Subject: Wheel drive for our small robot mower

Hello,

We need a wheel drive for a 7.5 kg robot lawn mower: an electric motor with its reduction gearbox and wheel shaft, complete with lead. Each mower has two and steers by their difference. The same unit must fit either side. We expect to buy 60,000 drives a year. This is a cheap consumer product, so cost matters a great deal.

The wheel is 200 mm across. It needs 1.5 N m at 28 rpm, 3 N m at peak, and puts 30 N across the shaft. Working input is 12 W at 12 V. Our main board has a reversible two-wire motor output, limited to 2 A and shorted for stopping, a 12 V sensor supply and one pulse input. We want at least 1,000 pulses per wheel turn. The board's header has five pins at 2.5 mm; the lead must be 450 mm or longer.

The wheel hub is 21 mm long, with a 13.4 mm bore and four crossed slots, 17.5 mm across and about 3 mm wide. Our cap nut has a right-hand 13.2 mm thread of 3 mm pitch.

The chassis has two facing grooves, 3.1 mm wide, 2 mm deep and 17 mm long, for an edge 58 mm wide. They start about 46 mm from the wheel axis and run away from it. The hub starts 38 mm outboard of their middle. A cross-bar, its far face 114.8 mm from the wheel axis and its underside 4 mm outboard of their middle, can stop the drive sliding back. Fitting and removal must need no tools: hold 80 N, release below 30 N.

There is room for 165 mm along the grooves, 65 mm across and 145 mm along the wheel axis. Keep the mass under 430 g. The drive works for hours daily in wet grass and dirt, sheltered by the mower's body, and must be quiet.

We assemble in-house and buy from the usual moulders, die casters, stampers, cold headers, turners, gear cutters, sinterers, spring makers and electronics firms.

Regards

# The design

**What the wheel asks of the motor**

At 1.5 N m and 28 rpm the wheel takes 1.5 × 2.93 = 4.4 W. The input is 12 W, so the losses decide the gearing. A single worm of the needed ratio would return 40% at best and ask 11 W of the motor shaft, more than a small 12 W motor gives. Four spur stages at about 90% each return 0.9⁴ = 66%, which asks 6.7 W.

I choose a bought brushed motor of the 545 class: 12 V, 5,000 rpm unloaded, 16 mN m at 4,000 rpm and 1 A. A brushless motor would last longer, but the main board has only two motor wires. From 4,000 to 28 rpm I need about 143:1. At the 3 N m peak the motor gives 3 / (141.75 × 0.66) = 32 mN m. Its speed line puts stall near 80 mN m, so it still turns, at about 3,000 rpm. Twice the working torque takes a little under 2 A, because part of the 1 A is idle current.

**Four wheels in a row**

A planetary train in line with the wheel would fit. The 145 mm, less 32 mm for hub and nut and 57 mm for the motor, leaves over 50 mm. But three stages of 5.2:1 need nine planets and three carriers, and the motor would hang beside its mount, since the grooves start 46 mm off the wheel axis. Parallel spur gears put the mount between wheel and motor.

Three spur stages would save one gear. Each wheel then has about 63 teeth, and inside 65 mm the last one is held to module 0.8. Its teeth would carry about 64 MPa at peak, against 46 MPa for a 36-tooth wheel of module 1.25. In damp nylon I prefer the fourth stage.

The stages are 12:54, 12:42, 12:36 and 12:36, at modules 0.5, 0.7, 0.9 and 1.25. The product is 141.75. Centres of 16.5, 18.9, 21.6 and 30 mm put the motor 87 mm from the wheel. All axes lie in one plane and the mounting is symmetric about it, so one unit serves both sides. Cut to standard depth, twelve teeth are just free of undercut with a shift of 0.3 module: 17 × (1 − 0.3) = 11.9.

**Teeth, from quiet to strong**

I take bending stress as force / (face × module × 0.33), at 3 N m on the wheel.

- First wheel: 0.13 N m at 13.5 mm is 10 N, or 12 MPa. It is the fastest, so acetal suits it and keeps the noise down.
- Third gear's wheel: 1.11 N m at 16.2 mm is 69 N, or 51 MPa. Acetal yields near 65 MPa, too close for daily duty. The second and third gears are therefore sintered steel, each wheel pressed in one piece with the next pinion.
- Output wheel: 3 N m at 22.5 mm is 133 N, or 46 MPa, in PA6-GF30, which breaks near 110 MPa when damp. A solid steel wheel this size would weigh over 80 g and use up the mass allowance.

The acetal wheel is moulded round a sintered pinion, because plastic teeth of module 0.7 would wear there. The motor pinion is turned and hobbed from free-cutting steel. At this volume, moulds and press tools are soon paid for.

Deep round roots and generous backlash let the first stage run until its centres are about 0.16 mm short, by estimate. That is my answer to moulded pin positions. It costs some backlash at the wheel.

**An overhung wheel**

At peak torque the tyre pulls with 3 / 0.1 = 30 N, at a right angle to the 30 N of weight: 42 N in all. This acts 15.5 mm outboard of the large bearing's middle, and the bearings stand 20 mm apart. The wheel alone puts 75 N on the outer bearing and 33 N on the inner. The output tooth force, 142 N with its separating part, adds up to 68 and 73 N. The worst sums are 144 and 106 N, small for a 6802 and a 686, with static ratings of about 800 and 350 N. Plain bushes would carry this too, but grit would wear them and let the output gear tilt. I pay for two sealed ball bearings.

The shaft is PA6-GF30 moulded over an 8 mm steel core. Moulding gives the cross ribs and coarse thread for nothing; in steel they would all be cutting. The core supplies a ground journal that does not swell, and the groove for the retaining clip. Eight crush ribs on the nylon journal grip the 6802's inner ring and give as the nylon takes up water. A wave washer pushes the output gear's nose against that ring and clamps it to the shaft's collar. The 6802 thus locates the wheel both ways, and the tail slides in the 686.

Ribs 0.5 mm longer than the hub could stop the nut before it clamps the wheel, so the cross ribs end 1 mm inside it. Ribs as large as the slots would jam in a tight hub. I make them 17.2 mm across and 2.8 mm wide at the bore; if that proves too loose, the mould's steel can be cut away to widen them.

**A case that stays true outdoors**

Zinc at the same walls would weigh over four times as much as plastic and break the mass limit. Nylon would swell and move the gear centres. I use PBT-GF30 for both halves, with walls of about 2 mm and no slides in either mould.

The housing is shallow under the output gear and deep toward the motor, with a round well where the second gear reaches past the step. It holds three hardened pins in blind holes; the cover guides their other ends. Two pointed dowels on the cover, one in a hole and one in a slot, align the bearing seats. The cover's rim is swaged hot over the 6802's outer ring. Its skirt laps the housing's lip, and the shaft's collar runs in a greased gap of 0.25 mm ahead of the sealed bearing.

**Holding on to the chassis**

A flange 58 mm wide and 3 mm thick slides into the grooves until the lugs and gussets at its inner corners stop it. A spring shelf beyond the motor, 20 mm wide and 1.2 mm thick, carries a wedge that snaps up behind the cross-bar with 0.5 mm of overlap. An arm hangs from the shelf, with a bead for the finger. The shelf is free for 8.6 mm up to the wedge. A finger force of 25 N, 14.6 mm below the shelf, gives 365 N mm and lowers the wedge by 365 × 8.6² / (2 × 9,000 × 2.88) = 0.52 mm. A backward pull acts only 3.35 mm above the shelf, so it takes about 100 N to do the same. Snapping in strains the shelf's root by 1.5 × 1.2 × 0.5 / 8.6² = 1.2%, about half of what PBT-GF30 bears.

The flanks are the hard-worked place. Wheel torque and offset load together turn the unit in its plane with up to 3 + 42 × 0.054 = 5.3 N m. Over 17 mm of groove that is some 310 N at each end.

**Pulses and wires**

A magnet on the wheel shaft would need a thousand poles. On the motor's rear shaft, eight poles give 8 × 141.75 = 1,134 pulses per wheel turn through one omnipolar Hall switch, which isn't in the model yet. The controller knows the direction from the motor's polarity. The board is soldered to the brush tabs. Five wires run from it, two for the motor and three for the sensor, in a sleeve tied to the can and then twisted to the plug.

**Putting it together**

Pinion, board and magnet go on the motor. The pins go into the housing, then the motor is screwed in from inside. The small bearing, washers and greased gears follow. The cover takes its bearing, the shaft, output gear, wave washer and clip as a group, and comes down with its dowels entering first. Turning the shaft slowly lets the teeth drop into mesh. Five screws close the case and reopen it for service.

**Check against the brief**

- Length, width, height: met, about 150 × 58 × 127.5 mm in 165 × 65 × 145, without the free lead.
- Mass: met, about 370 of 430 g.
- Torque and 28 rpm: 4,000 / 141.75 = 28.2 rpm at 1.5 N m, met only if the gears reach 66%; at 3 N m the wheel slows to about 21 rpm.
- 12 W: met if the gears reach 66%; to be tested. If they don't, a more efficient motor is needed.
- 30 N on the wheel: bearings met; flange in its grooves to be tested, after its pressure on the chassis is worked out.
- Pulses: met by count, 1,134 against 1,000; the Hall switch must still be placed.
- Lead: met, about 540 mm against 450, beyond the sleeve on the can, with a five-way 2.5 mm plug.
- Grooves: met, 3 mm in 3.1 and 58 mm wide. Either side: met by symmetry. Nut thread: 13.2 × 3 mm, right-hand, as asked; its form isn't given, so a nut must be measured. Hub: met on the sizes given. The ribs take up 20 of its 21 mm, with 17.5 − 17.2 = 0.3 mm of play across and 3 − 2.8 = 0.2 mm in width. The slots are known only as about 3 mm wide, so a batch of hubs must be measured before release, and the fit is then to be tested. The play may let the wheel rock by up to 0.2 / 6.7 = 0.03 rad when it reverses, or 3 mm at the tyre.
- Hold 80 N, release under 30 N: calculated at 100 and 25 N; to be tested, since 0.5 mm of overlap is sensitive to tolerance. The wedge's mould must be trimmed to keep it between 0.4 and 0.6 mm.
- Noise, wet grass and dirt, tooth fatigue, brush wear over years: to be tested, against a noise limit and a life that the buyer has yet to give.
- 60,000 a year: the processes suit it; output per tool must be worked out. Cost: not costed; quotes are needed before release.

Weak spots still open: motor and board are bare and rely on the mower's body; unless the buyer confirms that it keeps them dry, they need a cover. At the loose end of tolerance the bearings' outer rings can slip in their seats, though they stay captive; the moulds must be corrected until the seats grip. The drive has no brake, so on a slope only friction in the motor and gears holds it; if that gives way, the shorted motor slows the creep but can't stop it. I must ask whether the mower parks on slopes; if so, it needs a brake.

design.py (build123d, millimetres) builds the pieces and their assembly, and ends with product, the parts list, where each made piece names the folder of its shop programs. Its other words: bodies: what moves as one, the first standing still; joins: how the copies of a body hold; joints: a tree, each at 0 in the pose drawn; couples: gears, screws, belts and cables; cables: drawn only; order: each copy with the way it comes from, and how far; show: about six seconds of the product at work; stands: false if it is held, hung or bolted down; mounted: what a wall, door or bench holds; set: formed after fitting; part_of: the larger machine; in_place: wound, tied or threaded where it sits; yearly: how many are made in a year; spec: the ratings, loads, sizes and flows of such a product; drives: what moves each axis; tools: tool points with their payload; tolerances: datums, sizes and fits that matter, by piece. Part 1 of 2:

FILE: design.py
"""Wheel drive unit of a small robot mower: can motor, four-stage spur gearbox, ribbed wheel shaft, Hall sensor board and lead."""

from collections import namedtuple
from itertools import accumulate
from math import acos, atan, atan2, cos, degrees, pi, prod, radians, sin, tan

from build123d import *


# Levels are measured along the axes from the motor's mounting face; x runs from the wheel shaft to the motor.
FACE_Z = 57.5  # the mounting face above the end of the encoder magnet
UP = (Align.CENTER, Align.CENTER, Align.MIN)
DOWN = (Align.CENTER, Align.CENTER, Align.MAX)

# Moulding
WALL = 2
SIDE_WALL = 2.3
RIB = 1.2
DRAFT, PIN_DRAFT = 0.75, 0.55
SHUT_OFF = 2.5  # lean of the faces along which the mould's halves close on each other
LEAD_IN, INSIDE_R = 0.4, 0.6
FIT_RIB_CREST, FIT_RIB_H = 0.2, 0.15  # crush ribs under a pressed-on ring, with flanks of 45 degrees

# Gear train, from the motor to the wheel: 141.75 to 1
Stage = namedtuple("Stage", "module teeth z face backlash dedendum")  # of the stage's wheel: teeth, underside, face width, and two sizes in modules
STAGES = [Stage(0.5, 54, 2.7, 5, 0.12, 1.45), Stage(0.7, 42, 8.5, 4, 0.06, 1.3), Stage(0.9, 36, 13.3, 4.5, 0.06, 1.25), Stage(1.25, 36, 18.8, 7.7, 0.08, 1.35)]
PINION_TEETH = 12
PRESSURE_ANGLE = 20
SHIFT = 0.3  # pinions outward, wheels inward
PINION_BACKLASH, PINION_DEDENDUM, ROOT_ROUND = 0.14, 1.45, 0.55  # in modules; tips and round roots still pass when the centres are 0.16 mm short, and more in the later stages
TOOTH_LEAD, TOOTH_EASE = 0.6, 0.5  # in modules: the pointed lower ends of the moulded wheels' teeth, their height and how far each flank falls back
RIM, RIM_MOST = 2.7, 2.8  # under the roots: in modules, and the most in mm that moulds without sinks
CENTRES = [s.module * (s.teeth + PINION_TEETH) / 2 for s in STAGES]
THIRD_X, SECOND_X, FIRST_X, MOTOR_X = accumulate(reversed(CENTRES))
RATIOS = [s.teeth / PINION_TEETH for s in STAGES]

# Axles of the three compound gears
Washer = namedtuple("Washer", "bore d t")
WASHER_M3, WASHER_M4 = Washer(3.2, 7, 0.5), Washer(4.3, 9, 0.8)  # ISO 7089
WAVE_M3, WAVE_M8 = Washer(3.2, 7, 0.5), Washer(8.4, 16, 0.5)  # DIN 137, drawn flat
Axle = namedtuple("Axle", "x d length foot seat pinion_top")  # foot of the pin; top of its boss
AXLES = [Axle(FIRST_X, 3, 22, 1, 4.9, 14), Axle(SECOND_X, 3, 28, 1, 8, 19), Axle(THIRD_X, 4, 20, 9.7, 14.2, 26.5)]
PIN_PRESS, PIN_SLIP, BORE_PLAY = 0.04, 0.12, 0.1  # on the diameter: between the housing's flats, in the cover and in a gear; blind holes in both halves keep a pin captive
PIN_GUIDE = 4  # length that the cover guides
PIN_POSITION, SEAT_POSITION = 0.22, 0.28  # zones in which each moulded half holds its pins, and its bearing seat and dowels
END_PLAY = 0.4
PIN_BOSS_WALL, PINION_FOOT, WASHER_ROOM = 2, 0.2, 0.3
FIRST_HUB_R, FIRST_HUB_FLOOR = 6.5, 0.8  # the acetal round and under the first pinion's foot
MOTOR_PINION_Z, MOTOR_PINION_FACE, MOTOR_PINION_PRESS, MOTOR_PINION_CHAMFER = 2.3, 6, 0.025, 0.3  # its bore is reamed H7, for the motor's h6 shaft

# Case in plan; its far side mirrors the near one
OUTPUT_R, END_R, FLANK_ANGLE, CREASE_R = 27, 19.3, 6.5, 3
EAR_R, EAR_REACH, EAR_ANGLE = 3, 31, 140
EAR_CORE_AT, EAR_CORE_D = 27.3, 2
WAIST_SCREW, END_SCREW_X = (16, 22), MOTOR_X + 15
EAR_SCREW = (EAR_REACH * cos(radians(EAR_ANGLE)), EAR_REACH * sin(radians(EAR_ANGLE)))
TOP_SCREWS = [(x, side * y) for x, y in (EAR_SCREW, WAIST_SCREW) for side in (-1, 1)]

# Case from the side: high level, low level, start and end of the ramp between them
Ramp = namedtuple("Ramp", "high low start end")
SEAM = Ramp(23.5, 13, 50, 71)
DECK = Ramp(29, 20.5, 57.5, 74.5)
RAMP_BLEND = 10

# Two dowels of the cover set it on the housing: one in a round hole beside the wheel shaft, one in a slot at the motor end.
# They are pointed, and long enough to enter before any pin, tooth or journal
Dowel = namedtuple("Dowel", "x y root floor slot")  # levels of the cover's ceiling and of the housing's floor; the slot's spare length
DOWEL_D, DOWEL_PLAY, DOWEL_LENGTH, DOWEL_LAND, DOWEL_TIP_D = 3, 0.06, 11, 3.5, 2
DOWEL_BOSS_D, DOWEL_GAP = 6, 0.5

# Housing
STEP_X, STEP_Z, STEP_EDGE = 42.5, 10.5, 2  # the step from the deep to the shallow part, and that part's underside
WELL_R, WELL_EDGE = 20, 1
LIP_T, LIP_H, LIP_PLAY = 1.2, 2.3, 0.2
FLANGE_TOP, FLANGE_T, FLANGE_R = 1.5, 3, 22
FLANGE_HALF, FLANGE_KNEE_X = 29, 62.5
GUSSET_T = 3
LUG_T, LUG_LENGTH, LUG_H = 2.3, 8, 3.6
PAD_Z, PIP_D, PIP_H = 8.5, 1, 1.3  # pads under the small bearing and the third pin
CLIP_X, CLIP_WIDTH, CLIP_CORNER = 118.8, 20, 0.6
SHELF_X, SHELF_T, SHELF_BLEND = 106.2, 1.2, 1.2  # the spring's root, under the end wall
ARM_T, ARM_Z, ARM_CORNER = 1.8, -15, 2
BEAD_R, BEAD_OUT, BEAD_WIDTH = 1.3, 2, 12
WEDGE_X, WEDGE_H, WEDGE_LEAD, WEDGE_WIDTH = 114.8, 3, (2, 0.8), 8  # the lead is its gentle top: length and fall
MOTOR_RECESS_R, MOTOR_PILOT_PLAY = 18.2, 0.06
DOWELS = [Dowel(24.5, -20, DECK.high - WALL, STEP_Z + WALL, 0), Dowel(98, 9.5, DECK.low - WALL, WALL, 0.6)]

# Cover
SKIRT_OUT, COVER_EAR_R = 1.2, 3.7
FIELD_Z, FIELD_EDGE = 31.5, 1.5  # the raised field over the gears
FIELD_R, FIELD_THIRD_R, FIELD_END_R, SCALLOP_R = 24, 15, 9.2, 4
LOW_FIELD_Z, LOW_FIELD_R = 24.5, 10
STAMP_X, STAMP_R, STAMP_H = 44.3, 6.3, 0.3
BOSS_R, BOSS_Z, BOSS_EDGE = 15.5, 37.5, 2.5
COLLAR_GAP = 0.25  # packed with grease, ahead of the bearing's seal

# Case screws for plastics
SCREW_D, SCREW_LENGTH, SCREW_HEAD, TIP_ROOM = 2.9, 16, (5.5, 2.4), 1
PILOT_D, RELIEF_D, CLEARANCE_D, SCREW_BOSS_R = 2.5, 3.1, 3.4, 3
END_SCREW_Z, COUNTERBORE_D = 18, 6.2

# Ball bearings. Each is drawn as two plain rings, which share the mass of its balls, cage and seals
# The main bearing is held both ways by both rings, and locates the wheel; the core's tail floats in the small one
# The outer rings stand still under their load and sit lightly: the swaged rim keeps the large one in, the core's shoulder the small one
Bearing = namedtuple("Bearing", "bore d width split z press")  # split: where inner and outer ring meet; press: of the full round seat, on the diameter
MAIN_BEARING = Bearing(15, 24, 5, 17.9, 30.5, 0.05)  # 6802-2RS C3
TAIL_BEARING = Bearing(6, 13, 5, 8.2, 10.5, 0.02)  # 686-2RS
BEARING_LAND, BEARING_RELIEF = 1.3, 0.5
SWAGE_LAP, SWAGE_WALL, SWAGE_T = 1, 1.2, 1.4  # the cover's rim that is turned hot over the main bearing: its lap on the ring, and its thickness before and after
JOURNAL_D, JOURNAL_RIBS = MAIN_BEARING.bore + 0.08, 8  # over crush ribs, which give as the nylon swells, so that the bearing keeps its clearance
TAIL_JOURNAL_D = TAIL_BEARING.bore - 0.01  # slides into its bearing by hand as the case is closed

# Wheel shaft
SHAFT_ANGLE, COLLAR_Z = 40, MAIN_BEARING.z + MAIN_BEARING.width
HUB_LENGTH = 21  # of the wheel, from the collar's top; the ribs end 1 inside it, so that the nut clamps the hub
SHANK_D, SEAT_D, COLLAR_TOP, SEAT_TOP, TIP_Z = 11.5, 17.5, 38, 58, 70
SEAT_RIBS, SEAT_RIB_D, SEAT_RIB_ROOT, SEAT_RIB_TIP = 4, 17.2, 2.9, 2.7  # with play in the hub's slots, 17.5 across and about 3 wide
CRUSH_RIB_D, CRUSH_RIB_FLANK, CRUSH_RIB_LEAD = 13.6, 48, 2  # they grip a hub of 13.4 bore, which passes the thread
THREAD_D, THREAD_PITCH, THREAD_CREST, THREAD_FOOT, THREAD_Z = 13.2, 3, 0.6, 1.8, 61
SPLINES, SPLINE_D, SPLINE_ROOT_D, SPLINE_WIDTH, SPLINE_PLAY, SPLINE_Z = 8, 14.6, 12, 2.2, 0.06, 21.2
CORE_D, CORE_END, CORE_SHOULDER, CORE_TOP, CORE_CHAMFER = 8, 10.7, 15.9, 67, 0.5
CORE_KNURL = (22, 36)  # rolled on, but drawn plain
CORE_ANCHOR = (7.2, 46, 49)
CLIP_GROOVE_D, CLIP_GROOVE_WIDTH, CLIP_D, CLIP_T, CLIP_TOP = 7, 0.95, 14, 0.9, 18.5  # DIN 6799 size 7
GEAR_HUB_Z = CLIP_TOP + 0.7  # the wave washer between them presses the gear on the main bearing
GEAR_HUB_R, GEAR_NOSE_Z, GEAR_RIBS = 9.8, 28, 6

# Motor of the 545 class: 13 mm pilot, two M3 holes 25 mm apart, 3.175 mm shaft
CAN_D, CAN_LENGTH, CAN_WALL, CAN_EDGE = 35.8, 48, 1, 1.5
MOTOR_PILOT_D, MOTOR_PILOT_H, MOTOR_HOLES, MOTOR_SHAFT_D = 13, 2, 25, 3.175
MOTOR_SCREW_D, MOTOR_SCREW_LENGTH, MOTOR_SCREW_HEAD, MOTOR_THREAD = 3, 6, (5.6, 2.4), 3
MOTOR_SHAFT_ENDS = (-57.3, 8.5)
KEY_HOLE_X, KEY_HOLE_D, KEY_PEG_D, KEY_PEG_H = 12.5, 2.5, 2.3, 1.5  # the one locating hole in its face, and the housing's peg for it
CAP_PIP_AT, CAP_PIP_D, CAP_PIP_PLAY = (-9, -3), 2, 0.3  # the cap's pip, which lets the board on one way only and so keys the polarity
LANCE_Z, LANCE_SIZE, LANCE_TONGUE, LANCE_ANGLE = -4.5, (4, 1.6), 1, 24
VENT_Z, VENT_SIZE = -34.3, (16.5, 6)
WINDOW_Z, WINDOW_SIZE = -11, (4, 3)
NOTCH, KEY_GROOVE, STAKE = (7, 3), (3.4, 1.4), (3, 1)
CAP_T, CAP_SPIGOT, CAP_BOSS_D, CAP_BOSS_H = 2, 4, 8, 2.5
BUSH_D, BUSH_LENGTH = 6, 3.5
POLE_Z, POLE_LENGTH, POLE_T, POLE_ARC = LANCE_Z - LANCE_TONGUE / 2, 26, 4.5, 135
STACK_Z, STACK_LENGTH, STACK_D, SLOTS = -8.5, 20, 24, 5
SLOT_AT, SLOT_D, SLOT_MOUTH, COIL_HEAD = 7.6, 6, 1.6, 4.5
COMMUTATOR_Z, COMMUTATOR_D, COMMUTATOR_LENGTH = -35, 8, 8
BRUSH_Z, BRUSH_SIZE, BRUSH_REACH = -41.5, 3.5, 8.5
TAB_X, TAB_T, TAB_WIDTH, TAB_SHOULDER, TAB_END = 14, 0.5, 2, 3.6, -54

# Sensor board and encoder magnet
BOARD_Z, BOARD_T, BOARD_X, BOARD_WIDTH = -52.5, 1.2, (-18, 24), 23
BOARD_HOLE_D, TAB_SLOT = 8.6, (0.9, 2.6)
WIRE_ROW_X, WIRE_ROW_PITCH, WIRE_HOLE_D = 21.2, 4.2, 0.85
HALL_R = 7
MAGNET_D, MAGNET_T, MAGNET_BORE = 15.5, 3, 7
HUB_FLANGE_D, HUB_FLANGE_T, HUB_PRESS = 9, 1, 0.09
HUB_FLATS = 6

# Lead: five twisted wires. Its places are in the product's frame
WIRE_D, LAY_LENGTH, LAY_STEPS = 1.4, 30, 6
STRAND_D, STRAND_OUT = 0.65, 1.8  # the tinned ends, which stand out under the board
WIRE_COLOURS = {"orange": "#f4552c", "red": "#d01c3c", "blue": "#1c50b4", "black": "#141418", "white": "#f0f0f0"}  # round the bundle
BOARD_ORDER = ["white", "orange", "red", "black", "blue"]
PLUG_ORDER = ["white", "blue", "black", "orange", "red"]
SLEEVE_BORE, SLEEVE_D, SLEEVE_BELOW, SLEEVE_ABOVE = 4, 4.5, 11, 14
SLEEVE_ANGLE, SLEEVE_LEAN = 15, 30  # round the can, and off the motor's axis
TIE_Z, TIE_WIDTH, TIE_T, TIE_HEAD, TIE_HEAD_ANGLE = -27, 2.5, 0.9, (3.2, 4.5, 4.5), -18
OUTWARD_RUN = [(105, 18, 52), (108.5, 23, 60.5), (114.5, 26, 66.5), (122.5, 28, 72), (130.5, 29.5, 80), (133, 30, 89), (132, 30, 99), (127.5, 30, 108.5),
               (119, 30.5, 118.5), (105.5, 31.5, 132.5), (96.5, 31, 142), (87, 28, 148.5), (73, 25, 154.5), (59.5, 24, 157), (46.5, 24, 157.5), (33.5, 24, 157),
               (22.5, 25, 155.5), (14.5, 26, 152), (10, 28, 145), (9.5, 30, 138), (12, 31, 129.5), (17, 32, 123), (24, 32, 117), (30.5, 32, 113),
               (40.5, 30, 111), (49, 29, 110), (62.5, 27, 109.5), (73.5, 25.5, 109)]
LABEL_ENDS = [(84.5, 25, 106), (122, 25, 92.5)]
RETURN_RUN = [(130, 25, 88), (136.5, 25, 85.5), (142.5, 25, 88.5), (145.5, 26, 95.5), (145, 26, 106), (141, 26, 117), (133, 26, 125.5), (122, 24, 132.5),
              (111.5, 22.5, 135.5), (102.5, 22, 137), (92.5, 22.5, 137), (82, 24, 135), (71, 25, 132), (60, 25, 129), (47, 25, 126)]
LEAD_TIES = [(OUTWARD_RUN[9], (1, 0, 1)), (OUTWARD_RUN[17], (0, 1, 0)), (OUTWARD_RUN[25], (0, 0, -1)), (RETURN_RUN[3], (0, 1, 0)), (RETURN_RUN[9], (0, 1, 0))]  # place, side of the head
PLUG_AT, PLUG_ANGLE = (26, 25, 116), 23
PLUG_SIZE, PLUG_PITCH, PLUG_CAVITY = (11.5, 12.8, 4.8), 2.5, (10.7, 1.9, 3.4)  # KK crimp housing, 2.5 mm pitch
PLUG_WINDOW_X, PLUG_WINDOW, CRIMP_LENGTH = -9.2, (2.2, 1.3), 3.5


def slope(height, angle=DRAFT):
    return height * tan(radians(angle))


def level(z):
    return Plane.XY.offset(z)


def peg(x, y, z, r, height, angle=DRAFT):
    """A drafted round of radius r at level z, which narrows over its height (downward if that is negative)."""
    return Solid.make_cone(r, r - slope(abs(height), angle), abs(height), Plane((x, y, z), z_dir=(0, 0, height)))


def funnel(x, y, z, r, way):
    """The lead-in at the mouth of a hole of radius r that runs up (1) or down (-1) from level z."""
    return Solid.make_cone(r + LEAD_IN, r - LEAD_IN, 2 * LEAD_IN, Plane((x, y, z), z_dir=(0, 0, way)))


def pin_hole(axle):
    """A round blind hole with six flats, which centre and grip a gear's pin."""
    with BuildPart() as hole:
        with BuildSketch(level(axle.foot)):
            with Locations((axle.x, 0)):
                RegularPolygon((axle.d - PIN_PRESS) / 2, 6, major_radius=False)
                Circle((axle.d + PIN_PRESS) / 2, mode=Mode.INTERSECT)
        extrude(amount=axle.seat - axle.foot)
    return hole.part


def half_section(*points):
    """A section (radius, level) to be revolved about Z."""
    with BuildSketch(Plane.XZ) as section:
        with BuildLine():
            Polyline(*points, close=True)
        make_face()
    return section.sketch


def ribbed_seat(d, end_d, bottom, top, count, first=0):
    """A round seat with a straight knurl of crush ribs, whose crests lie on d; its lower end leads in from end_d. first: the first rib's angle, in pitches."""
    with BuildPart() as seat:
        with BuildSketch(level(bottom)):
            Circle(d / 2 - FIT_RIB_H)
            with PolarLocations((d + FIT_RIB_CREST) / 2, count, first * 360 / count):
                Rectangle(RIB, RIB, rotation=-45, align=(Align.MAX, Align.MAX))
            Circle(d / 2, mode=Mode.INTERSECT)
        extrude(amount=top - bottom)
        revolve(half_section((0, bottom), (end_d / 2, bottom), (d - end_d / 2, bottom + 2 * LEAD_IN), (d - end_d / 2, top), (0, top)), Axis.Z, mode=Mode.INTERSECT)
    return seat.part


def dowel_outline(dowel, z, d):
    """A round of diameter d at a dowel, drawn out toward the other dowel where it has a slot."""
    with BuildSketch(level(z)) as outline:
        with Locations((dowel.x, dowel.y)):
            if dowel.slot:
                SlotCenterToCenter(dowel.slot, d, rotation=degrees(atan2(dowel.y - DOWELS[0].y, dowel.x - DOWELS[0].x)))
            else:
                Circle(d / 2)
    return outline.sketch


def boss(x, z, r, height):
    """A drafted boss on the case's middle line, with a radius at its root."""
    way = 1 if height > 0 else -1
    with BuildPart() as part:
        with BuildSketch(Plane.XZ) as section:
            with BuildLine():
                Polyline((0, -way), (r + 1, -way), (r + 1, 0), (r, 0), (r - slope(abs(height)), height), (0, height), close=True)
            make_face()
            fillet(section.vertices().sort_by_distance((r, 0, 0))[0], INSIDE_R)
        revolve(axis=Axis.Z)
    return Pos(x, 0, z) * part.part


def drafted(outline, height, angle=DRAFT):
    """A prism on a level outline, which narrows over its height (downward if that is negative)."""
    z = outline.faces()[0].center().Z
    with BuildPart() as prism:
        extrude(outline, amount=abs(height), dir=(0, 0, height))
        draft(prism.faces().filter_by(Plane.XY, reverse=True), Plane((0, 0, z), z_dir=(0, 0, height)), angle)
    return prism.part


def rounded(body, end, r):
    """A body with the edges of its upper (1) or lower (-1) end rounded."""
    return body.fillet(r, body.edges().group_by(Axis.Z)[0 if end < 0 else -1])


def case_plan(z, grow):
    """The case's outline at level z, grow larger than the housing at the seam: two rounds and two straight flanks."""
    r, end_r, a = OUTPUT_R + grow, END_R + grow, radians(FLANK_ANGLE)
    b = a - acos((r - MOTOR_X * sin(a)) / end_r)
    start, crease = (r * sin(a), r * cos(a)), (MOTOR_X + end_r * sin(b), end_r * cos(b))
    with BuildSketch(level(z)) as plan:
        with BuildLine():
            ThreePointArc(start, (-r, 0), (start[0], -start[1]))
            Line((start[0], -start[1]), (crease[0], -crease[1]))
            ThreePointArc((crease[0], -crease[1]), (MOTOR_X + end_r, 0), crease)
            Line(crease, start)
        make_face()
        fillet(plan.vertices().group_by(Axis.X)[-1], CREASE_R - grow)
    return plan.sketch


def case_body(z0, z1, grow):
    """The drafted prism of case_plan, which narrows from level z0 to level z1."""
    return drafted(case_plan(z0, grow + slope(SEAM.high - z0 if z1 > z0 else z0 - SEAM.high)), z1 - z0)


def under(ramp, lift=0, shift=0):
    """All that lies below a ramped level of the case, raised by lift and moved by shift toward the motor."""
    left, right, bottom = -3 * OUTPUT_R, 2 * MOTOR_X, -FACE_Z
    with BuildPart() as region:
        with BuildSketch(Plane.XZ) as side:
            with BuildLine():
                Polyline((left, bottom), (right, bottom), (right, ramp.low + lift), (ramp.end + shift, ramp.low + lift),
                         (ramp.start + shift, ramp.high + lift), (left, ramp.high + lift), close=True)
            make_face()
            fillet(side.vertices().sort_by(Axis.X)[2:4], RAMP_BLEND)
        extrude(amount=3 * OUTPUT_R, both=True)
    return region.part


def ears(z, r):
    """The two screw ears at the output end."""
    with BuildSketch(level(z)) as plan:
        for side in (-1, 1):
            with Locations(Rot(Z=side * EAR_ANGLE)):
                SlotCenterPoint((OUTPUT_R, 0), (EAR_REACH, 0), 2 * r)
    return plan.sketch


def step_x(z):
    """The housing's step leans, so that the mould can shut along it."""
    return STEP_X + slope(STEP_Z + WALL - z, SHUT_OFF)


def arm_x(z):
    """The outer face of the clip's arm."""
    return CLIP_X + slope(FLANGE_TOP - z, SHUT_OFF)


def ribs(z, height, x, start, end, angles):
    """Drafted ribs that stand on level z and run outward from the axis at x."""
    with BuildSketch(level(z)) as foot:
        with Locations(((start + end) / 2, 0)):
            Rectangle(end - start, RIB)
    rib = drafted(foot.sketch, height)
    return [Pos(x, 0) * Rot(Z=angle) * rib for angle in angles]


def shallow_shell():
    """The housing's outer body under the output and third gear, with its ears and rounded lower edge."""
    with BuildPart() as ear_posts:
        extrude(ears(STEP_Z, EAR_R + slope(SEAM.high - STEP_Z)), amount=SEAM.high - STEP_Z, taper=DRAFT)
        fillet(ear_posts.edges().group_by(Axis.Z)[0], STEP_EDGE)
    with BuildPart() as shell:
        add(case_body(STEP_Z, SEAM.high, 0))
        split(bisect_by=Plane.YZ.offset(STEP_X + GUSSET_T / 2), keep=Keep.BOTTOM)
        fillet([e for e in shell.edges().group_by(Axis.Z)[0] if e.center().X < STEP_X], STEP_EDGE)
        add(ear_posts.part)
    return shell.part


def housing_room():
    """The room inside the housing: shallow under the output end, deep from the second gear's well to the motor."""
    top = SEAM.high + 2 * LIP_H
    with BuildPart() as room:
        add(rounded(case_body(top, WALL, -SIDE_WALL), -1, INSIDE_R))
        split(bisect_by=Plane((STEP_X + SIDE_WALL, 0, STEP_Z + WALL), z_dir=(1, 0, slope(1, SHUT_OFF))), keep=Keep.TOP)
        add(rounded(peg(SECOND_X, 0, STEP_Z + 2 * WALL, WELL_R - SIDE_WALL, -STEP_Z - WALL), -1, INSIDE_R))
        add(rounded(case_body(top, STEP_Z + WALL, -SIDE_WALL), -1, INSIDE_R))
    return room.part


def make_housing():
    flange_z, floor_z = FLANGE_TOP - FLANGE_T, STEP_Z + WALL
    with BuildPart() as housing:
        # Deep part, on its flange. The flange slides edgewise along +X into a groove of the chassis, 3.1 wide, which laps both its faces by 2 along both flanks,
        # until the lugs meet the groove's ends. That groove carries the wheel's load and its tilting moment
        add(case_body(0, SEAM.high, 0))
        knee = Vector(FLANGE_KNEE_X - MOTOR_X, FLANGE_HALF)
        touch = Vector(MOTOR_X, 0) + (knee.normalized() * FLANGE_R).rotate(Axis.Z, -degrees(acos(FLANGE_R / knee.length)))
        with BuildSketch(level(FLANGE_TOP), mode=Mode.PRIVATE) as flange:
            with BuildLine():
                Polyline((touch.X, touch.Y), (FLANGE_KNEE_X, FLANGE_HALF), (STEP_X, FLANGE_HALF), (STEP_X, -FLANGE_HALF), (FLANGE_KNEE_X, -FLANGE_HALF), (touch.X, -touch.Y))
                ThreePointArc((touch.X, -touch.Y), (MOTOR_X + FLANGE_R, 0), (touch.X, touch.Y))
            make_face()
        add(drafted(flange.sketch, -FLANGE_T))
        # Gussets from the flange's inner corners to the wall
        wall_y = (OUTPUT_R - (STEP_X + GUSSET_T) * sin(radians(FLANK_ANGLE))) / cos(radians(FLANK_ANGLE))
        for z, half in ((FLANGE_TOP, FLANGE_HALF - 0.5), (floor_z, wall_y)):
            with BuildSketch(level(z)):
                with Locations((STEP_X - 1, 0)):
                    Rectangle(1 + GUSSET_T + slope(floor_z - z, SHUT_OFF) / 2, 2 * half, align=(Align.MIN, Align.CENTER))
        loft()
        # Stop lugs under those corners
        for side in (-1, 1):
            with BuildSketch(level(flange_z), mode=Mode.PRIVATE) as foot:
                with Locations((step_x(flange_z) + LUG_T / 2, side * (FLANGE_HALF - 0.5 - LUG_LENGTH / 2))):
                    Rectangle(LUG_T, LUG_LENGTH)
            lug = drafted(foot.sketch, -LUG_H, SHUT_OFF).solid()
            add(lug.fillet(0.6, lug.edges().group_by(Axis.Z)[0].filter_by(Axis.Y)))
        split(bisect_by=Plane((STEP_X, 0, floor_z), z_dir=(1, 0, slope(1, SHUT_OFF))), keep=Keep.TOP)
        # Recess under the floor, in which the motor's face seats
        recess = drafted(case_plan(flange_z, MOTOR_RECESS_R - END_R), -flange_z)
        add(recess.split(Plane((step_x(flange_z) + LUG_T + 0.5, 0, flange_z), z_dir=(1, 0, -slope(1))), Keep.TOP), mode=Mode.SUBTRACT)
        # Shallow part, the second gear's well, and the pads under the small bearing and the third pin
        add(shallow_shell())
        well = rounded(peg(SECOND_X, 0, STEP_Z + WALL / 2, WELL_R, -STEP_Z - WALL / 2), -1, WELL_EDGE)
        add(well.split(Plane.YZ.offset(STEP_X + GUSSET_T / 2), Keep.BOTTOM))
        add(peg(0, 0, STEP_Z, TAIL_BEARING.d / 2 + SIDE_WALL, PAD_Z - STEP_Z, 10))
        add(peg(THIRD_X, 0, STEP_Z, AXLES[2].d / 2 + WALL, PAD_Z - STEP_Z, 10))
        add(peg(THIRD_X - PIP_D, 0, PAD_Z, PIP_D / 2, -PIP_H, 3))
        # Seam and lip; then the room
        add(under(SEAM), mode=Mode.INTERSECT)
        add(case_body(SEAM.low - 1, SEAM.high + 2 * LIP_H, LIP_T - SIDE_WALL) & under(SEAM, LIP_H))
        add(housing_room(), mode=Mode.SUBTRACT)
        # Screw bosses; the lip makes way for the cover's
        for x, y in TOP_SCREWS[2:]:
            add(peg(x, y, SEAM.high + 2 * LIP_H, SCREW_BOSS_R + 0.4, -2 * LIP_H), mode=Mode.SUBTRACT)
            add(peg(x, y, floor_z, SCREW_BOSS_R + 0.1, SEAM.high - floor_z))
        add(peg(END_SCREW_X, 0, WALL, SCREW_BOSS_R + 0.1, END_SCREW_Z - 2 * WALL))
        # The end boss is relieved at its mouth, so that all five screws engage alike
        grip = DECK.high - SEAM.high
        add(peg(END_SCREW_X, 0, END_SCREW_Z - WALL, RELIEF_D / 2, WALL - grip, PIN_DRAFT), mode=Mode.SUBTRACT)
        for x, y, z in [*[(*p, SEAM.high) for p in TOP_SCREWS], (END_SCREW_X, 0, END_SCREW_Z - grip)]:
            add(peg(x, y, z, PILOT_D / 2, grip - SCREW_LENGTH - TIP_ROOM, PIN_DRAFT), mode=Mode.SUBTRACT)
        add([funnel(x, y, SEAM.high, PILOT_D / 2, -1) for x, y in TOP_SCREWS], mode=Mode.SUBTRACT)
        add([Rot(Z=side * EAR_ANGLE) * peg(EAR_CORE_AT, 0, SEAM.high, EAR_CORE_D / 2, floor_z - SEAM.high, PIN_DRAFT) for side in (-1, 1)], mode=Mode.SUBTRACT)
        # Bosses of the gear pins
        add(ribs(WALL, STAGES[1].z - WALL - 1.5, SECOND_X, 2.5, 12, (90, 180, 270)))
        for axle, base in zip(AXLES, (WALL, WALL, floor_z)):
            r, height = axle.d / 2 + PIN_BOSS_WALL, axle.seat - base
            add(boss(axle.x, base, r, height) if base == WALL else peg(axle.x, 0, base, r - 0.2, height))
            add([pin_hole(axle), funnel(axle.x, 0, axle.seat, axle.d / 2, -1)], mode=Mode.SUBTRACT)
        # Bosses for the cover's dowels, cored down to the floor
        for dowel in DOWELS:
            top, hole_d = dowel.root - DOWEL_GAP, DOWEL_D + DOWEL_PLAY
            add(drafted(dowel_outline(dowel, dowel.floor, DOWEL_BOSS_D + 2 * slope(top - dowel.floor, PIN_DRAFT)), top - dowel.floor, PIN_DRAFT))
            add(drafted(dowel_outline(dowel, top, hole_d + 2 * LEAD_IN), -2 * LEAD_IN, 45), mode=Mode.SUBTRACT)
            extrude(dowel_outline(dowel, top, hole_d), amount=-DOWEL_LAND, mode=Mode.SUBTRACT)
            add(drafted(dowel_outline(dowel, top - DOWEL_LAND, hole_d), dowel.floor + DOWEL_LAND - top, 2 * DRAFT), mode=Mode.SUBTRACT)
        # Seat of the 686 bearing
        seat_r, seat_top = (TAIL_BEARING.d - TAIL_BEARING.press) / 2, TAIL_BEARING.z + TAIL_BEARING.width
        add(boss(0, floor_z, seat_r + SIDE_WALL, seat_top - floor_z))
        add(ribs(floor_z, 2.5, 0, seat_r + 1, OUTPUT_R - SIDE_WALL + 0.5, range(90, 271, 45)))
        revolve(half_section((0, TAIL_BEARING.z - BEARING_RELIEF), (seat_r - BEARING_LAND, TAIL_BEARING.z - BEARING_RELIEF), (seat_r - BEARING_LAND, TAIL_BEARING.z),
                             (seat_r, TAIL_BEARING.z), (seat_r, seat_top - LEAD_IN), (seat_r + LEAD_IN, seat_top), (0, seat_top)), Axis.Z, mode=Mode.SUBTRACT)
        # Motor face of the 545 class: pilot, two M3 clearance holes, and a peg that clocks the motor
        with Locations((MOTOR_X, 0, 0)):
            Cylinder((MOTOR_PILOT_D + MOTOR_PILOT_PLAY) / 2, WALL, align=UP, mode=Mode.SUBTRACT)
            with GridLocations(0, MOTOR_HOLES, 1, 2):
                Cylinder(CLEARANCE_D / 2, WALL, align=UP, mode=Mode.SUBTRACT)
        add(funnel(MOTOR_X, 0, 0, MOTOR_PILOT_D / 2, 1), mode=Mode.SUBTRACT)
        add(rounded(peg(MOTOR_X + KEY_HOLE_X, 0, 0, KEY_PEG_D / 2, -KEY_PEG_H, 3), -1, LEAD_IN))
        # Clip: a spring shelf, whose wedge rides under a bar of the chassis and snaps up behind it, so that the flange can't slide back.
        # The bar overlaps the wedge's square back by 0.5, which holds 100 N; 25 N of a finger on the arm's bead, toward the motor, frees it
        shelf_z, bead_z = FLANGE_TOP - SHELF_T, ARM_Z + BEAD_R
        with BuildSketch(Plane.XZ, mode=Mode.PRIVATE) as relief:
            with BuildLine():
                Polyline((SHELF_X, shelf_z), (CLIP_X, shelf_z), (CLIP_X, ARM_Z), (SHELF_X - slope(shelf_z - ARM_Z), ARM_Z), close=True)
            make_face()
            fillet(relief.vertices().sort_by_distance((SHELF_X, shelf_z, 0))[0], SHELF_BLEND)
        extrude(relief.sketch, amount=FLANGE_HALF, both=True, mode=Mode.SUBTRACT)
        with BuildPart(mode=Mode.PRIVATE) as clip:
            with BuildSketch(Plane.XZ) as side:
                with BuildLine():
                    Polyline((MOTOR_X + END_R - 0.5, FLANGE_TOP), (CLIP_X, FLANGE_TOP), (arm_x(ARM_Z), ARM_Z), (arm_x(ARM_Z) - ARM_T, ARM_Z),
                             (arm_x(shelf_z) - ARM_T, shelf_z), (MOTOR_X + END_R - 0.5, shelf_z), close=True)
                make_face()
                fillet([side.vertices().sort_by_distance((x, z, 0))[0] for x, z in ((CLIP_X - ARM_T, shelf_z), (CLIP_X, FLANGE_TOP))], CLIP_CORNER)
            extrude(amount=CLIP_WIDTH / 2, both=True)
            with BuildSketch(Plane.YZ.offset(MOTOR_X)) as front:
                with Locations((0, FLANGE_TOP)):
                    Trapezoid(CLIP_WIDTH, FLANGE_TOP - ARM_Z, 90 - DRAFT, rotation=180, align=(Align.CENTER, Align.MIN))
                fillet(front.vertices().group_by(Axis.Y)[0], ARM_CORNER)
            extrude(amount=MOTOR_X, mode=Mode.INTERSECT)
            with BuildSketch(Plane.XZ):
                with Locations((arm_x(bead_z) - ARM_T + 0.1, bead_z)):
                    SlotOverall(ARM_T - 0.1 + BEAD_OUT, 2 * BEAD_R, align=(Align.MIN, Align.CENTER))
            extrude(amount=BEAD_WIDTH / 2, both=True)
            with BuildSketch(Plane.XZ):
                with BuildLine():
                    Polyline((WEDGE_X, FLANGE_TOP), (CLIP_X - CLIP_CORNER, FLANGE_TOP), (WEDGE_X + WEDGE_LEAD[0], FLANGE_TOP + WEDGE_H - WEDGE_LEAD[1]),
                             (WEDGE_X + slope(WEDGE_H), FLANGE_TOP + WEDGE_H), close=True)
                make_face()
            extrude(amount=WEDGE_WIDTH / 2, both=True)
        add(clip.part)
    return housing.part


def field_outlines(z, grow):
    """The three rounds that make up the cover's raised field."""
    with BuildSketch(level(z)) as output:
        Circle(FIELD_R + grow)
    with BuildSketch(level(z)) as third:
        with Locations((THIRD_X, 0)):
            Circle(FIELD_THIRD_R + grow)
    with BuildSketch(level(z)) as second:
        SlotCenterPoint((THIRD_X, 0), (SECOND_X, 0), 2 * (FIELD_END_R + grow))
    return output.sketch, third.sketch, second.sketch


def low_field_outline(z, grow):
    with BuildSketch(level(z)) as plan:
        SlotCenterPoint((FIRST_X - LOW_FIELD_R / 2, 0), (FIRST_X, 0), 2 * (LOW_FIELD_R + grow))
    return plan.sketch


def cover_room():
    """The room inside the skirt, one wall under the deck and its ramp."""
    ramp_angle = degrees(atan((DECK.high - DECK.low) / (DECK.end - DECK.start)))
    with BuildPart() as room:
        add(case_body(SEAM.low - 1, DECK.high, LIP_T - SIDE_WALL + LIP_PLAY))
        add(under(DECK, -WALL, -slope(WALL, ramp_angle / 2)), mode=Mode.INTERSECT)
        walls = room.faces().filter_by(lambda face: abs(face.normal_at().Z) < 0.1)
        fillet(walls.edges().filter_by(lambda edge: edge.bounding_box().min.Z > SEAM.low), INSIDE_R)
    return room.part


def cover_shell():
    """The cover without the rim round its bearing seat."""
    roof_z = FIELD_Z - WALL
    with BuildPart() as cover:
        # Deck with its ramp, and the skirt that laps over the housing's lip and closes on its rim all round
        add(case_body(SEAM.low - 1, DECK.high + 1, SKIRT_OUT))
        extrude(ears(SEAM.high, COVER_EAR_R), amount=DECK.high - SEAM.high, taper=DRAFT)
        add(under(DECK), mode=Mode.INTERSECT)
        add(under(SEAM), mode=Mode.SUBTRACT)
        # Raised fields over the gears, the shaft boss and a low round pad
        for outline, edge in zip(field_outlines(SEAM.high + 1, 0), (FIELD_EDGE + 0.8, FIELD_EDGE, FIELD_EDGE)):
            add(rounded(drafted(outline, FIELD_Z - SEAM.high - 1), 1, edge))
        add(rounded(drafted(low_field_outline(DECK.low - 1, 0), LOW_FIELD_Z - DECK.low + 1), 1, FIELD_EDGE))
        add(rounded(peg(0, 0, FIELD_Z, BOSS_R, BOSS_Z - FIELD_Z), 1, BOSS_EDGE))
        add(peg(STAMP_X, 0, FIELD_Z, STAMP_R, STAMP_H, 30))
        add([peg(x, y, FIELD_Z, SCALLOP_R, DECK.high - FIELD_Z) for x, y in TOP_SCREWS[2:]], mode=Mode.SUBTRACT)
        # Room, which follows the outside at one wall's distance
        add(cover_room(), mode=Mode.SUBTRACT)
        for outline in field_outlines(DECK.low, -WALL - 0.3):
            add(rounded(drafted(outline, roof_z - DECK.low), 1, INSIDE_R), mode=Mode.SUBTRACT)
        add(rounded(drafted(low_field_outline(SEAM.low, -WALL), LOW_FIELD_Z - WALL - SEAM.low), 1, INSIDE_R), mode=Mode.SUBTRACT)
        with BuildSketch(level(SEAM.high), mode=Mode.PRIVATE) as pocket:
            SlotCenterPoint((OUTPUT_R - 1, 0), (EAR_CORE_AT, 0), EAR_CORE_D)
        add([Rot(Z=side * EAR_ANGLE) * drafted(pocket.sketch, DECK.high - SEAM.high - WALL - INSIDE_R - 0.1) for side in (-1, 1)], mode=Mode.SUBTRACT)
        # Seat of the 6802 bearing, under a lip that runs close to the shaft's collar
        seat_r, seat_top = (MAIN_BEARING.d - MAIN_BEARING.press) / 2, MAIN_BEARING.z + MAIN_BEARING.width
        add(ribs(roof_z, -0.8 * WALL, 0, seat_r + 2 * SWAGE_WALL, FIELD_R - WALL + 0.3, range(90, 271, 45)))
        lip_r = SEAT_D / 2 + COLLAR_GAP
        revolve(half_section((0, roof_z), (seat_r, roof_z), (seat_r, seat_top), (seat_r - BEARING_LAND, seat_top), (seat_r - BEARING_LAND, seat_top + BEARING_RELIEF),
                             (lip_r, seat_top + BEARING_RELIEF), (lip_r, BOSS_Z - LEAD_IN), (lip_r + LEAD_IN, BOSS_Z), (0, BOSS_Z)), Axis.Z, mode=Mode.SUBTRACT)
        # Bosses that guide the gear pins and set the gears' end play
        for axle, base in zip(AXLES, (LOW_FIELD_Z - WALL, roof_z, roof_z)):
            face_z = axle.pinion_top + END_PLAY
            add(boss(axle.x, base, axle.d / 2 + PIN_BOSS_WALL, face_z - base))
            if base - face_z > 2 * WALL:
                add(ribs(base, -2 * WALL, axle.x, 2.5, FIELD_END_R - 0.7, (90, 270)))
            hole_r, depth = (axle.d + PIN_SLIP) / 2, axle.foot + axle.length + END_PLAY - face_z
            with Locations((axle.x, 0, face_z)):
                Cylinder(hole_r, depth, align=UP, mode=Mode.SUBTRACT)
            if depth > PIN_GUIDE:
                add(peg(axle.x, 0, face_z, hole_r + slope(depth - PIN_GUIDE), depth - PIN_GUIDE), mode=Mode.SUBTRACT)
            add(funnel(axle.x, 0, face_z, hole_r + slope(max(depth - PIN_GUIDE, 0)), 1), mode=Mode.SUBTRACT)
        # Dowels
        r = DOWEL_D / 2
        with BuildPart(mode=Mode.PRIVATE) as pointed:
            revolve(half_section((0, 0), (r + LEAD_IN, 0), (r, -LEAD_IN), (r, -DOWEL_LAND), (DOWEL_TIP_D / 2, LEAD_IN - DOWEL_LENGTH),
                                 (DOWEL_TIP_D / 2 - LEAD_IN, -DOWEL_LENGTH), (0, -DOWEL_LENGTH)), Axis.Z)
        with Locations(*[(dowel.x, dowel.y, dowel.root) for dowel in DOWELS]):
            add(pointed.part)
        # Screw bosses: two in the waist, and one sunk at the motor end
        add([peg(x, y, DECK.high - WALL, SCREW_BOSS_R + 0.1, SEAM.high + WALL - DECK.high) for x, y in TOP_SCREWS[2:]])
        add(peg(END_SCREW_X, 0, DECK.low - WALL, COUNTERBORE_D / 2 + 1.6, END_SCREW_Z - DECK.low))
        add(peg(END_SCREW_X, 0, DECK.low, COUNTERBORE_D / 2, END_SCREW_Z - DECK.low), mode=Mode.SUBTRACT)
        for x, y, z, depth in [*[(*p, DECK.high, DECK.high - SEAM.high) for p in TOP_SCREWS], (END_SCREW_X, 0, END_SCREW_Z, WALL)]:
            add(peg(x, y, z - depth, CLEARANCE_D / 2, depth), mode=Mode.SUBTRACT)
    return cover.part


def swaged_rim():
    """The rim as it lies over the main bearing's outer ring"""
    seat_r, lap_r = (MAIN_BEARING.d - MAIN_BEARING.press) / 2, MAIN_BEARING.d / 2 - SWAGE_LAP
    roof_z, foot_z = FIELD_Z - WALL, MAIN_BEARING.z - SWAGE_T
    with BuildPart() as rim:
        revolve(half_section((lap_r, MAIN_BEARING.z), (seat_r, MAIN_BEARING.z), (seat_r, roof_z), (seat_r + SWAGE_WALL, roof_z), (seat_r + SWAGE_WALL, foot_z), (lap_r, foot_z)), Axis.Z)
    return rim.part


def make_cover():
    with BuildPart() as cover:
        add([cover_shell(), swaged_rim()])
    return cover.part


def gear_outline(z, module, teeth, shift, backlash, dedendum, first, addendum=1):
    """Involute teeth with full round roots. first: the angle of the first tooth's middle, in pitches."""
    alpha, pitch, r = radians(PRESSURE_ANGLE), 2 * pi / teeth, module * teeth / 2
    base, tip, root = r * cos(alpha), r + module * (addendum + shift), r - module * (dedendum - shift)
    start = max(base * 1.002, root + ROOT_ROUND * module)

    def half_tooth(radius):
        roll = acos(base / radius)
        return (pi / 2 + 2 * shift * tan(alpha) - backlash) / teeth + tan(alpha) - alpha - tan(roll) + roll

    def point(radius, angle):
        return Vector(radius * cos(angle), radius * sin(angle))

    radii, edges = [start + (tip - start) * (i / 4) ** 1.5 for i in range(5)], []
    for middle in ((first + k) * pitch for k in range(teeth)):
        rise, fall = ([point(q, middle + side * half_tooth(q)) for q in radii] for side in (-1, 1))
        edges += [Edge.make_spline(rise), Edge.make_three_point_arc(rise[-1], point(tip, middle), fall[-1]), Edge.make_spline(fall[::-1]),
                  Edge.make_three_point_arc(fall[0], point(root, middle + pitch / 2), point(start, middle + pitch - half_tooth(start)))]
    with BuildSketch(level(z)) as outline:
        add(Face(Wire(edges)))
    return outline.sketch


def wheel_outline(stage, z=0):
    return gear_outline(z, stage.module, stage.teeth, -SHIFT, stage.backlash, stage.dedendum, 0.5)


def pinion_outline(stage, z=0):
    return gear_outline(z, stage.module, PINION_TEETH, SHIFT, PINION_BACKLASH, PINION_DEDENDUM, 0)


def rim_r(stage):
    return stage.module * (stage.teeth / 2 - stage.dedendum - SHIFT) - min(RIM * stage.module, RIM_MOST)


def moulded_wheel(stage, z):
    """A solid wheel on level z, whose teeth are pointed below, where they slide into mesh"""
    lead = TOOTH_LEAD * stage.module
    full = wheel_outline(stage, z + lead)
    with BuildPart() as wheel:
        loft([gear_outline(z, stage.module, stage.teeth, -SHIFT, stage.backlash + 2 * TOOTH_EASE, stage.dedendum, 0.5, addendum=SHIFT), full], ruled=True)
        extrude(full, amount=stage.face - lead)
    return wheel.part


FIRST_PINION_Z = AXLES[0].seat + FIRST_HUB_FLOOR


def make_first_pinion():
    height = AXLES[0].pinion_top - FIRST_PINION_Z
    with BuildPart() as pinion:
        extrude(pinion_outline(STAGES[1]), amount=height)
        Cylinder((AXLES[0].d + BORE_PLAY) / 2, height, align=UP, mode=Mode.SUBTRACT)
    return pinion.part


def first_wheel():
    """The first gear without the room for its pinion. Its origin lies under the pinion's foot"""
    stage, axle = STAGES[0], AXLES[0]
    bottom = stage.z - FIRST_PINION_Z
    with BuildPart() as wheel:
        add(moulded_wheel(stage, bottom))
        add(rounded(peg(0, 0, bottom, rim_r(stage), -bottom, 3), 1, INSIDE_R), mode=Mode.SUBTRACT)
        add(peg(0, 0, 0, FIRST_HUB_R + slope(FIRST_HUB_FLOOR, 30), -FIRST_HUB_FLOOR, 30))
        add(peg(0, 0, 0, axle.d / 2 + WASHER_ROOM, -FIRST_HUB_FLOOR, -3), mode=Mode.SUBTRACT)
    return wheel.part


def make_first_gear():
    """The fastest wheel is of acetal, to run quietly. It is moulded round the toothed foot of its steel pinion"""
    with BuildPart() as gear:
        add(first_wheel())
        extrude(pinion_outline(STAGES[1]), amount=STAGES[0].face, mode=Mode.SUBTRACT)
    return gear.part


def compound_gear(number):
    """A sintered wheel with the next stage's pinion on top; its origin is the wheel's underside"""
    wheel, pinion, axle = STAGES[number], STAGES[number + 1], AXLES[number]
    with BuildPart() as gear:
        extrude(wheel_outline(wheel), amount=wheel.face)
        extrude(pinion_outline(pinion, wheel.face), amount=axle.pinion_top - wheel.z - wheel.face)
        chamfer([e for e in gear.edges().filter_by_position(Axis.Z, wheel.face, wheel.face) if (e @ 0.5 - Vector(0, 0, wheel.face)).length < rim_r(wheel)], PINION_FOOT)
        Cylinder((axle.d + BORE_PLAY) / 2, axle.pinion_top - wheel.z, align=UP, mode=Mode.SUBTRACT)
    return gear.part


def make_second_gear():
    return compound_gear(1)


def make_third_gear():
    """It has a shallow pocket below for its thrust washer"""
    depth = AXLES[2].seat + WASHER_M4.t - STAGES[2].z
    with BuildPart() as gear:
        add(compound_gear(2))
        add(peg(0, 0, 0, WASHER_M4.d / 2 + WASHER_ROOM + slope(depth, 10), depth, 10), mode=Mode.SUBTRACT)
    return gear.part


def make_motor_pinion():
    with BuildPart() as pinion:
        extrude(pinion_outline(STAGES[0]), amount=MOTOR_PINION_FACE)
        bore_r = (MOTOR_SHAFT_D - MOTOR_PINION_PRESS) / 2
        Cylinder(bore_r, MOTOR_PINION_FACE, align=UP, mode=Mode.SUBTRACT)
        add(funnel(0, 0, 0, bore_r + MOTOR_PINION_CHAMFER - LEAD_IN, 1), mode=Mode.SUBTRACT)
    return pinion.part


def splines(bottom, grow):
    """Straight-sided splines from the main bearing's journal down to a level; they narrow downward."""
    top = MAIN_BEARING.z + LEAD_IN
    with BuildPart() as body:
        for z in (top, bottom):
            size = grow - slope(top - z, PIN_DRAFT)
            with BuildSketch(level(z)):
                with PolarLocations(SPLINE_ROOT_D / 2, SPLINES):
                    Rectangle(SPLINE_D / 2, SPLINE_WIDTH + 2 * size)
                Circle(SPLINE_D / 2 + size, mode=Mode.INTERSECT)
                Circle(SPLINE_ROOT_D / 2 + size)
        loft(ruled=True)
    return body.part


def make_output_gear():
    stage = STAGES[3]
    top, middle, nose_top = stage.z + stage.face, stage.z + stage.face / 2, MAIN_BEARING.z
    with BuildPart() as gear:
        add(moulded_wheel(stage, stage.z))
        # Web in the middle, ribbed on both sides
        depth = (stage.face - SIDE_WALL) / 2
        add([rounded(peg(0, 0, z, rim_r(stage), way * depth, 3), way, INSIDE_R) for z, way in ((stage.z, 1), (top, -1))], mode=Mode.SUBTRACT)
        for way in (-1, 1):
            add(ribs(middle, way * (stage.face / 2 - 0.5), 0, GEAR_HUB_R - 1, rim_r(stage) + 1, range(0, 360, 360 // GEAR_RIBS)))
        # Hub, whose nose clamps the main bearing's inner ring against the shaft's collar
        revolve(half_section((0, stage.z), (GEAR_HUB_R - 0.1, stage.z), (GEAR_HUB_R, middle), (GEAR_HUB_R - 0.1, GEAR_NOSE_Z), (SEAT_D / 2, nose_top), (0, nose_top)), Axis.Z)
        add(peg(0, 0, stage.z, WAVE_M8.d / 2 + WASHER_ROOM, GEAR_HUB_Z - stage.z, 10), mode=Mode.SUBTRACT)
        add(splines(SPLINE_Z - END_PLAY, SPLINE_PLAY), mode=Mode.SUBTRACT)
        add(Solid.make_cone(SPLINE_ROOT_D / 2 - 0.3, SPLINE_D / 2 - 0.3, 1.3, level(nose_top - 1.3)), mode=Mode.SUBTRACT)
        with Locations((0, 0, GEAR_HUB_Z)):
            Cylinder(CORE_D / 2 + SPLINE_PLAY, SPLINE_Z - GEAR_HUB_Z, align=UP, mode=Mode.SUBTRACT)
    return gear.part


def make_shaft_core():
    r, journal_r, groove_r, groove_z = CORE_D / 2, TAIL_JOURNAL_D / 2, CLIP_GROOVE_D / 2, CLIP_TOP - CLIP_GROOVE_WIDTH
    anchor_d, anchor_z, anchor_top = CORE_ANCHOR
    with BuildPart() as core:
        revolve(half_section((0, CORE_TOP), (r - CORE_CHAMFER, CORE_TOP), (r, CORE_TOP - CORE_CHAMFER), (r, anchor_top), (anchor_d / 2, anchor_top), (anchor_d / 2, anchor_z), (r, anchor_z),
                             (r, CLIP_TOP), (groove_r, CLIP_TOP), (groove_r, groove_z), (r, groove_z), (r, CORE_SHOULDER), (journal_r, CORE_SHOULDER),
                             (journal_r, CORE_END + CORE_CHAMFER), (journal_r - CORE_CHAMFER, CORE_END), (0, CORE_END)), Axis.Z)
    return core.part


def wheel_thread():
    """The coarse right-hand ridge for the wheel's cap nut; it runs out at both ends."""
    root, crest, start = SHANK_D / 2 - 0.2, THREAD_D / 2, THREAD_Z - THREAD_PITCH
    with BuildPart() as turn:
        with BuildLine() as helix:
            Helix(THREAD_PITCH, THREAD_PITCH, crest, center=(0, 0, start))
        sweep(half_section((root, start - THREAD_FOOT / 2), (crest, start - THREAD_CREST / 2), (crest, start + THREAD_CREST / 2), (root, start + THREAD_FOOT / 2)), helix.line, is_frenet=True)
    with BuildPart() as ridge:
        with Locations(*[(0, 0, k * THREAD_PITCH) for k in range(1, 4)]):
            add(turn.part)
        revolve(half_section((0, THREAD_Z), (root - 0.1, THREAD_Z), (crest + 0.2, THREAD_Z + 1), (crest + 0.2, TIP_Z - 1.8), (root - 0.1, TIP_Z - 0.5), (0, TIP_Z - 0.5)), Axis.Z, mode=Mode.INTERSECT)
    return ridge.part

def shaft_form():
    """The wheel shaft's outside, on the case's levels."""
    shank_r, seat_r, rib_r, crush_r = SHANK_D / 2, SEAT_D / 2, SEAT_RIB_D / 2, CRUSH_RIB_D / 2
    journal_z = MAIN_BEARING.z + LEAD_IN
    with BuildPart() as crush_ribs:
        with BuildSketch(level(COLLAR_Z + 1)):
            with PolarLocations(crush_r, SEAT_RIBS, 180 / SEAT_RIBS):
                Polygon((0, 0), (-WALL, slope(WALL, CRUSH_RIB_FLANK)), (-WALL, -slope(WALL, CRUSH_RIB_FLANK)), align=None)
        extrude(amount=SEAT_TOP - COLLAR_Z - 1)
        revolve(half_section((0, COLLAR_Z), (crush_r + 0.1, COLLAR_Z), (crush_r + 0.1, SEAT_TOP - CRUSH_RIB_LEAD), (shank_r - 0.1, SEAT_TOP), (0, SEAT_TOP)), Axis.Z, mode=Mode.INTERSECT)
    with BuildPart() as shaft:
        # Wheel seat: four driving ribs, and fine crush ribs between them
        with BuildSketch(level(COLLAR_Z + 1)):
            with PolarLocations(shank_r - 1, SEAT_RIBS):
                Polygon((0, -SEAT_RIB_ROOT / 2), (seat_r - shank_r + 1.2, -SEAT_RIB_TIP / 2), (seat_r - shank_r + 1.2, SEAT_RIB_TIP / 2), (0, SEAT_RIB_ROOT / 2), align=None)
        extrude(amount=TIP_Z - COLLAR_Z)
        revolve(half_section((0, COLLAR_Z), (rib_r, COLLAR_Z), (rib_r, SEAT_TOP - 0.2), (0, SEAT_TOP + 0.6)), Axis.Z, mode=Mode.INTERSECT)
        # Journal of the 6802 bearing, collar, shank and tip
        add(ribbed_seat(JOURNAL_D, SPLINE_D, journal_z, COLLAR_Z, JOURNAL_RIBS))
        revolve(half_section((0, COLLAR_Z), (seat_r, COLLAR_Z), (seat_r, COLLAR_TOP - 0.3),
                             (shank_r, COLLAR_TOP), (shank_r, TIP_Z - 0.6), (shank_r - 0.4, TIP_Z - 0.2), (0, TIP_Z)), Axis.Z)
        add(crush_ribs.part)
        add(wheel_thread())
        add(splines(SPLINE_Z, 0))
    return shaft.part


def make_wheel_shaft():
    """Its origin lies on the collar's face, which seats on the main bearing."""
    with BuildPart() as shaft:
        with Locations((0, 0, -COLLAR_Z)):
            add(shaft_form())
            add(make_shaft_core(), mode=Mode.SUBTRACT)
    return shaft.part


def make_magnet_hub():
    seat_d, top = MAGNET_BORE + HUB_PRESS, MAGNET_T + HUB_FLANGE_T
    with BuildPart() as hub:
        revolve(half_section((0, MAGNET_T), (HUB_FLANGE_D / 2, MAGNET_T), (HUB_FLANGE_D / 2 - 0.1, top), (0, top)), Axis.Z)
        # A straight knurl of crush ribs, one over each flat of the bore, which grip the brittle magnet without bursting it
        add(ribbed_seat(seat_d, seat_d - 2 * LEAD_IN, 0, MAGNET_T, HUB_FLATS, 0.5))
        # A six-sided bore, whose flats grip the motor's shaft
        with BuildSketch():
            RegularPolygon((MOTOR_SHAFT_D - HUB_PRESS) / 2, HUB_FLATS, major_radius=False)
        extrude(amount=top, mode=Mode.SUBTRACT)
        add(funnel(0, 0, top, MOTOR_SHAFT_D / 2, -1), mode=Mode.SUBTRACT)
    return hub.part


WIRE_PADS = {colour: (WIRE_ROW_X, (k - 2) * WIRE_ROW_PITCH) for k, colour in enumerate(BOARD_ORDER)}


def make_sensor_board():
    with BuildPart() as board:
        with BuildSketch():
            with Locations((BOARD_X[0], 0)):
                Rectangle(BOARD_X[1] - BOARD_X[0], BOARD_WIDTH, align=(Align.MIN, Align.CENTER))
            Circle(BOARD_HOLE_D / 2, mode=Mode.SUBTRACT)
            with GridLocations(2 * TAB_X, 0, 2, 1):
                SlotOverall(TAB_SLOT[1], TAB_SLOT[0], rotation=90, mode=Mode.SUBTRACT)
            with Locations(CAP_PIP_AT):
                Circle((CAP_PIP_D + CAP_PIP_PLAY) / 2, mode=Mode.SUBTRACT)
            with Locations(*WIRE_PADS.values()):
                Circle(WIRE_HOLE_D / 2, mode=Mode.SUBTRACT)
        extrude(amount=BOARD_T)
    return board.part


# The bought motor; its origin is the middle of the mounting face
CAN_R, CAN_BORE_R, CAP_Z = CAN_D / 2, CAN_D / 2 - CAN_WALL, -CAN_LENGTH - CAP_T


def make_motor_can():
    with BuildPart() as can:
        Cylinder(CAN_R, CAN_LENGTH, align=DOWN)
        fillet(can.edges().sort_by(Axis.Z)[-1], CAN_EDGE)
        Cylinder(MOTOR_PILOT_D / 2, MOTOR_PILOT_H, align=UP)
        chamfer(can.edges().sort_by(Axis.Z)[-1], LEAD_IN)
        revolve(half_section((0, -CAN_LENGTH), (CAN_BORE_R, -CAN_LENGTH), (CAN_BORE_R, -CAN_WALL - 0.5), (CAN_BORE_R - 0.5, -CAN_WALL), (BUSH_D / 2 + CAN_WALL, -CAN_WALL),
                             (BUSH_D / 2 + CAN_WALL, MOTOR_PILOT_H - BUSH_LENGTH), (BUSH_D / 2, MOTOR_PILOT_H - BUSH_LENGTH), (BUSH_D / 2, MOTOR_PILOT_H), (0, MOTOR_PILOT_H)), Axis.Z, mode=Mode.SUBTRACT)
        # Two M3 collars, four vents and a locating hole in the face
        with GridLocations(0, MOTOR_HOLES, 1, 2):
            Cylinder(MOTOR_SCREW_D / 2 + 0.7, MOTOR_THREAD, align=DOWN)
            Cylinder(MOTOR_SCREW_D / 2, MOTOR_THREAD, align=DOWN, mode=Mode.SUBTRACT)
        with BuildSketch():
            with PolarLocations(MOTOR_HOLES / 2, 4, 45):
                SlotOverall(7, 2.5, rotation=90)
            with Locations((KEY_HOLE_X, 0)):
                Circle(KEY_HOLE_D / 2)
        extrude(amount=-CAN_WALL, mode=Mode.SUBTRACT)
        # Lanced stops and windows of the magnets, vents at the brushes, and notches for the cap's keys, each with a staking tongue
        for angle in (side + way * LANCE_ANGLE for side in (90, 270) for way in (-1, 1)):
            with Locations(Rot(Z=angle) * Pos(CAN_R, 0, LANCE_Z)):
                Box(3 * CAN_WALL, *LANCE_SIZE, mode=Mode.SUBTRACT)
                with Locations((-1.5 * CAN_WALL, 0)):
                    Box(CAN_WALL, LANCE_SIZE[0] + 1, LANCE_TONGUE)
        with BuildSketch(Plane.YZ):
            with Locations((0, VENT_Z)):
                SlotOverall(*VENT_SIZE)
            with Locations((0, WINDOW_Z)):
                Rectangle(*WINDOW_SIZE)
        extrude(amount=CAN_D, both=True, mode=Mode.SUBTRACT)
        with BuildSketch(Plane.XZ):
            with Locations((0, NOTCH[1] - CAN_LENGTH)):
                Rectangle(*NOTCH, align=(Align.CENTER, Align.MAX))
                Rectangle(*STAKE, align=(Align.CENTER, Align.MAX), mode=Mode.SUBTRACT)
        extrude(amount=CAN_D, both=True, mode=Mode.SUBTRACT)
    return can.part


def make_motor_cap():
    with BuildPart() as cap:
        with Locations((0, 0, -CAN_LENGTH)):
            Box(NOTCH[0], 2 * CAN_D, NOTCH[1], align=UP)
            Cylinder(CAN_R - 0.1, NOTCH[1], align=UP, mode=Mode.INTERSECT)
            Cylinder(CAN_R - 0.1, CAP_T, align=DOWN)
            Cylinder(CAN_BORE_R, CAP_SPIGOT, align=UP)
            Cylinder(CAN_BORE_R - 1.5, CAP_SPIGOT, align=UP, mode=Mode.SUBTRACT)
        with Locations((0, 0, CAP_Z)):
            Cylinder(CAP_BOSS_D / 2, CAP_BOSS_H, align=DOWN)
            with Locations(CAP_PIP_AT):
                Cylinder(CAP_PIP_D / 2, CAP_Z - TAB_END, align=DOWN)
            with GridLocations(0, CAN_D, 1, 2):
                Box(KEY_GROOVE[0], 2 * KEY_GROOVE[1], CAP_T + NOTCH[1], align=UP, mode=Mode.SUBTRACT)
            with GridLocations(2 * TAB_X, 0, 2, 1):
                Box(TAB_T, TAB_SHOULDER, CAP_T, align=UP, mode=Mode.SUBTRACT)
        with Locations((0, 0, -CAN_LENGTH)):
            Cylinder(BUSH_D / 2, BUSH_LENGTH, align=DOWN, mode=Mode.SUBTRACT)
            Cylinder(MOTOR_SHAFT_D / 2 + 0.4, CAP_T + CAP_BOSS_H, align=DOWN, mode=Mode.SUBTRACT)
    return cap.part


def ring(bore, d, height):
    with BuildPart() as part:
        Cylinder(d / 2, height, align=UP)
        Cylinder(bore / 2, height, align=UP, mode=Mode.SUBTRACT)
    return part.part
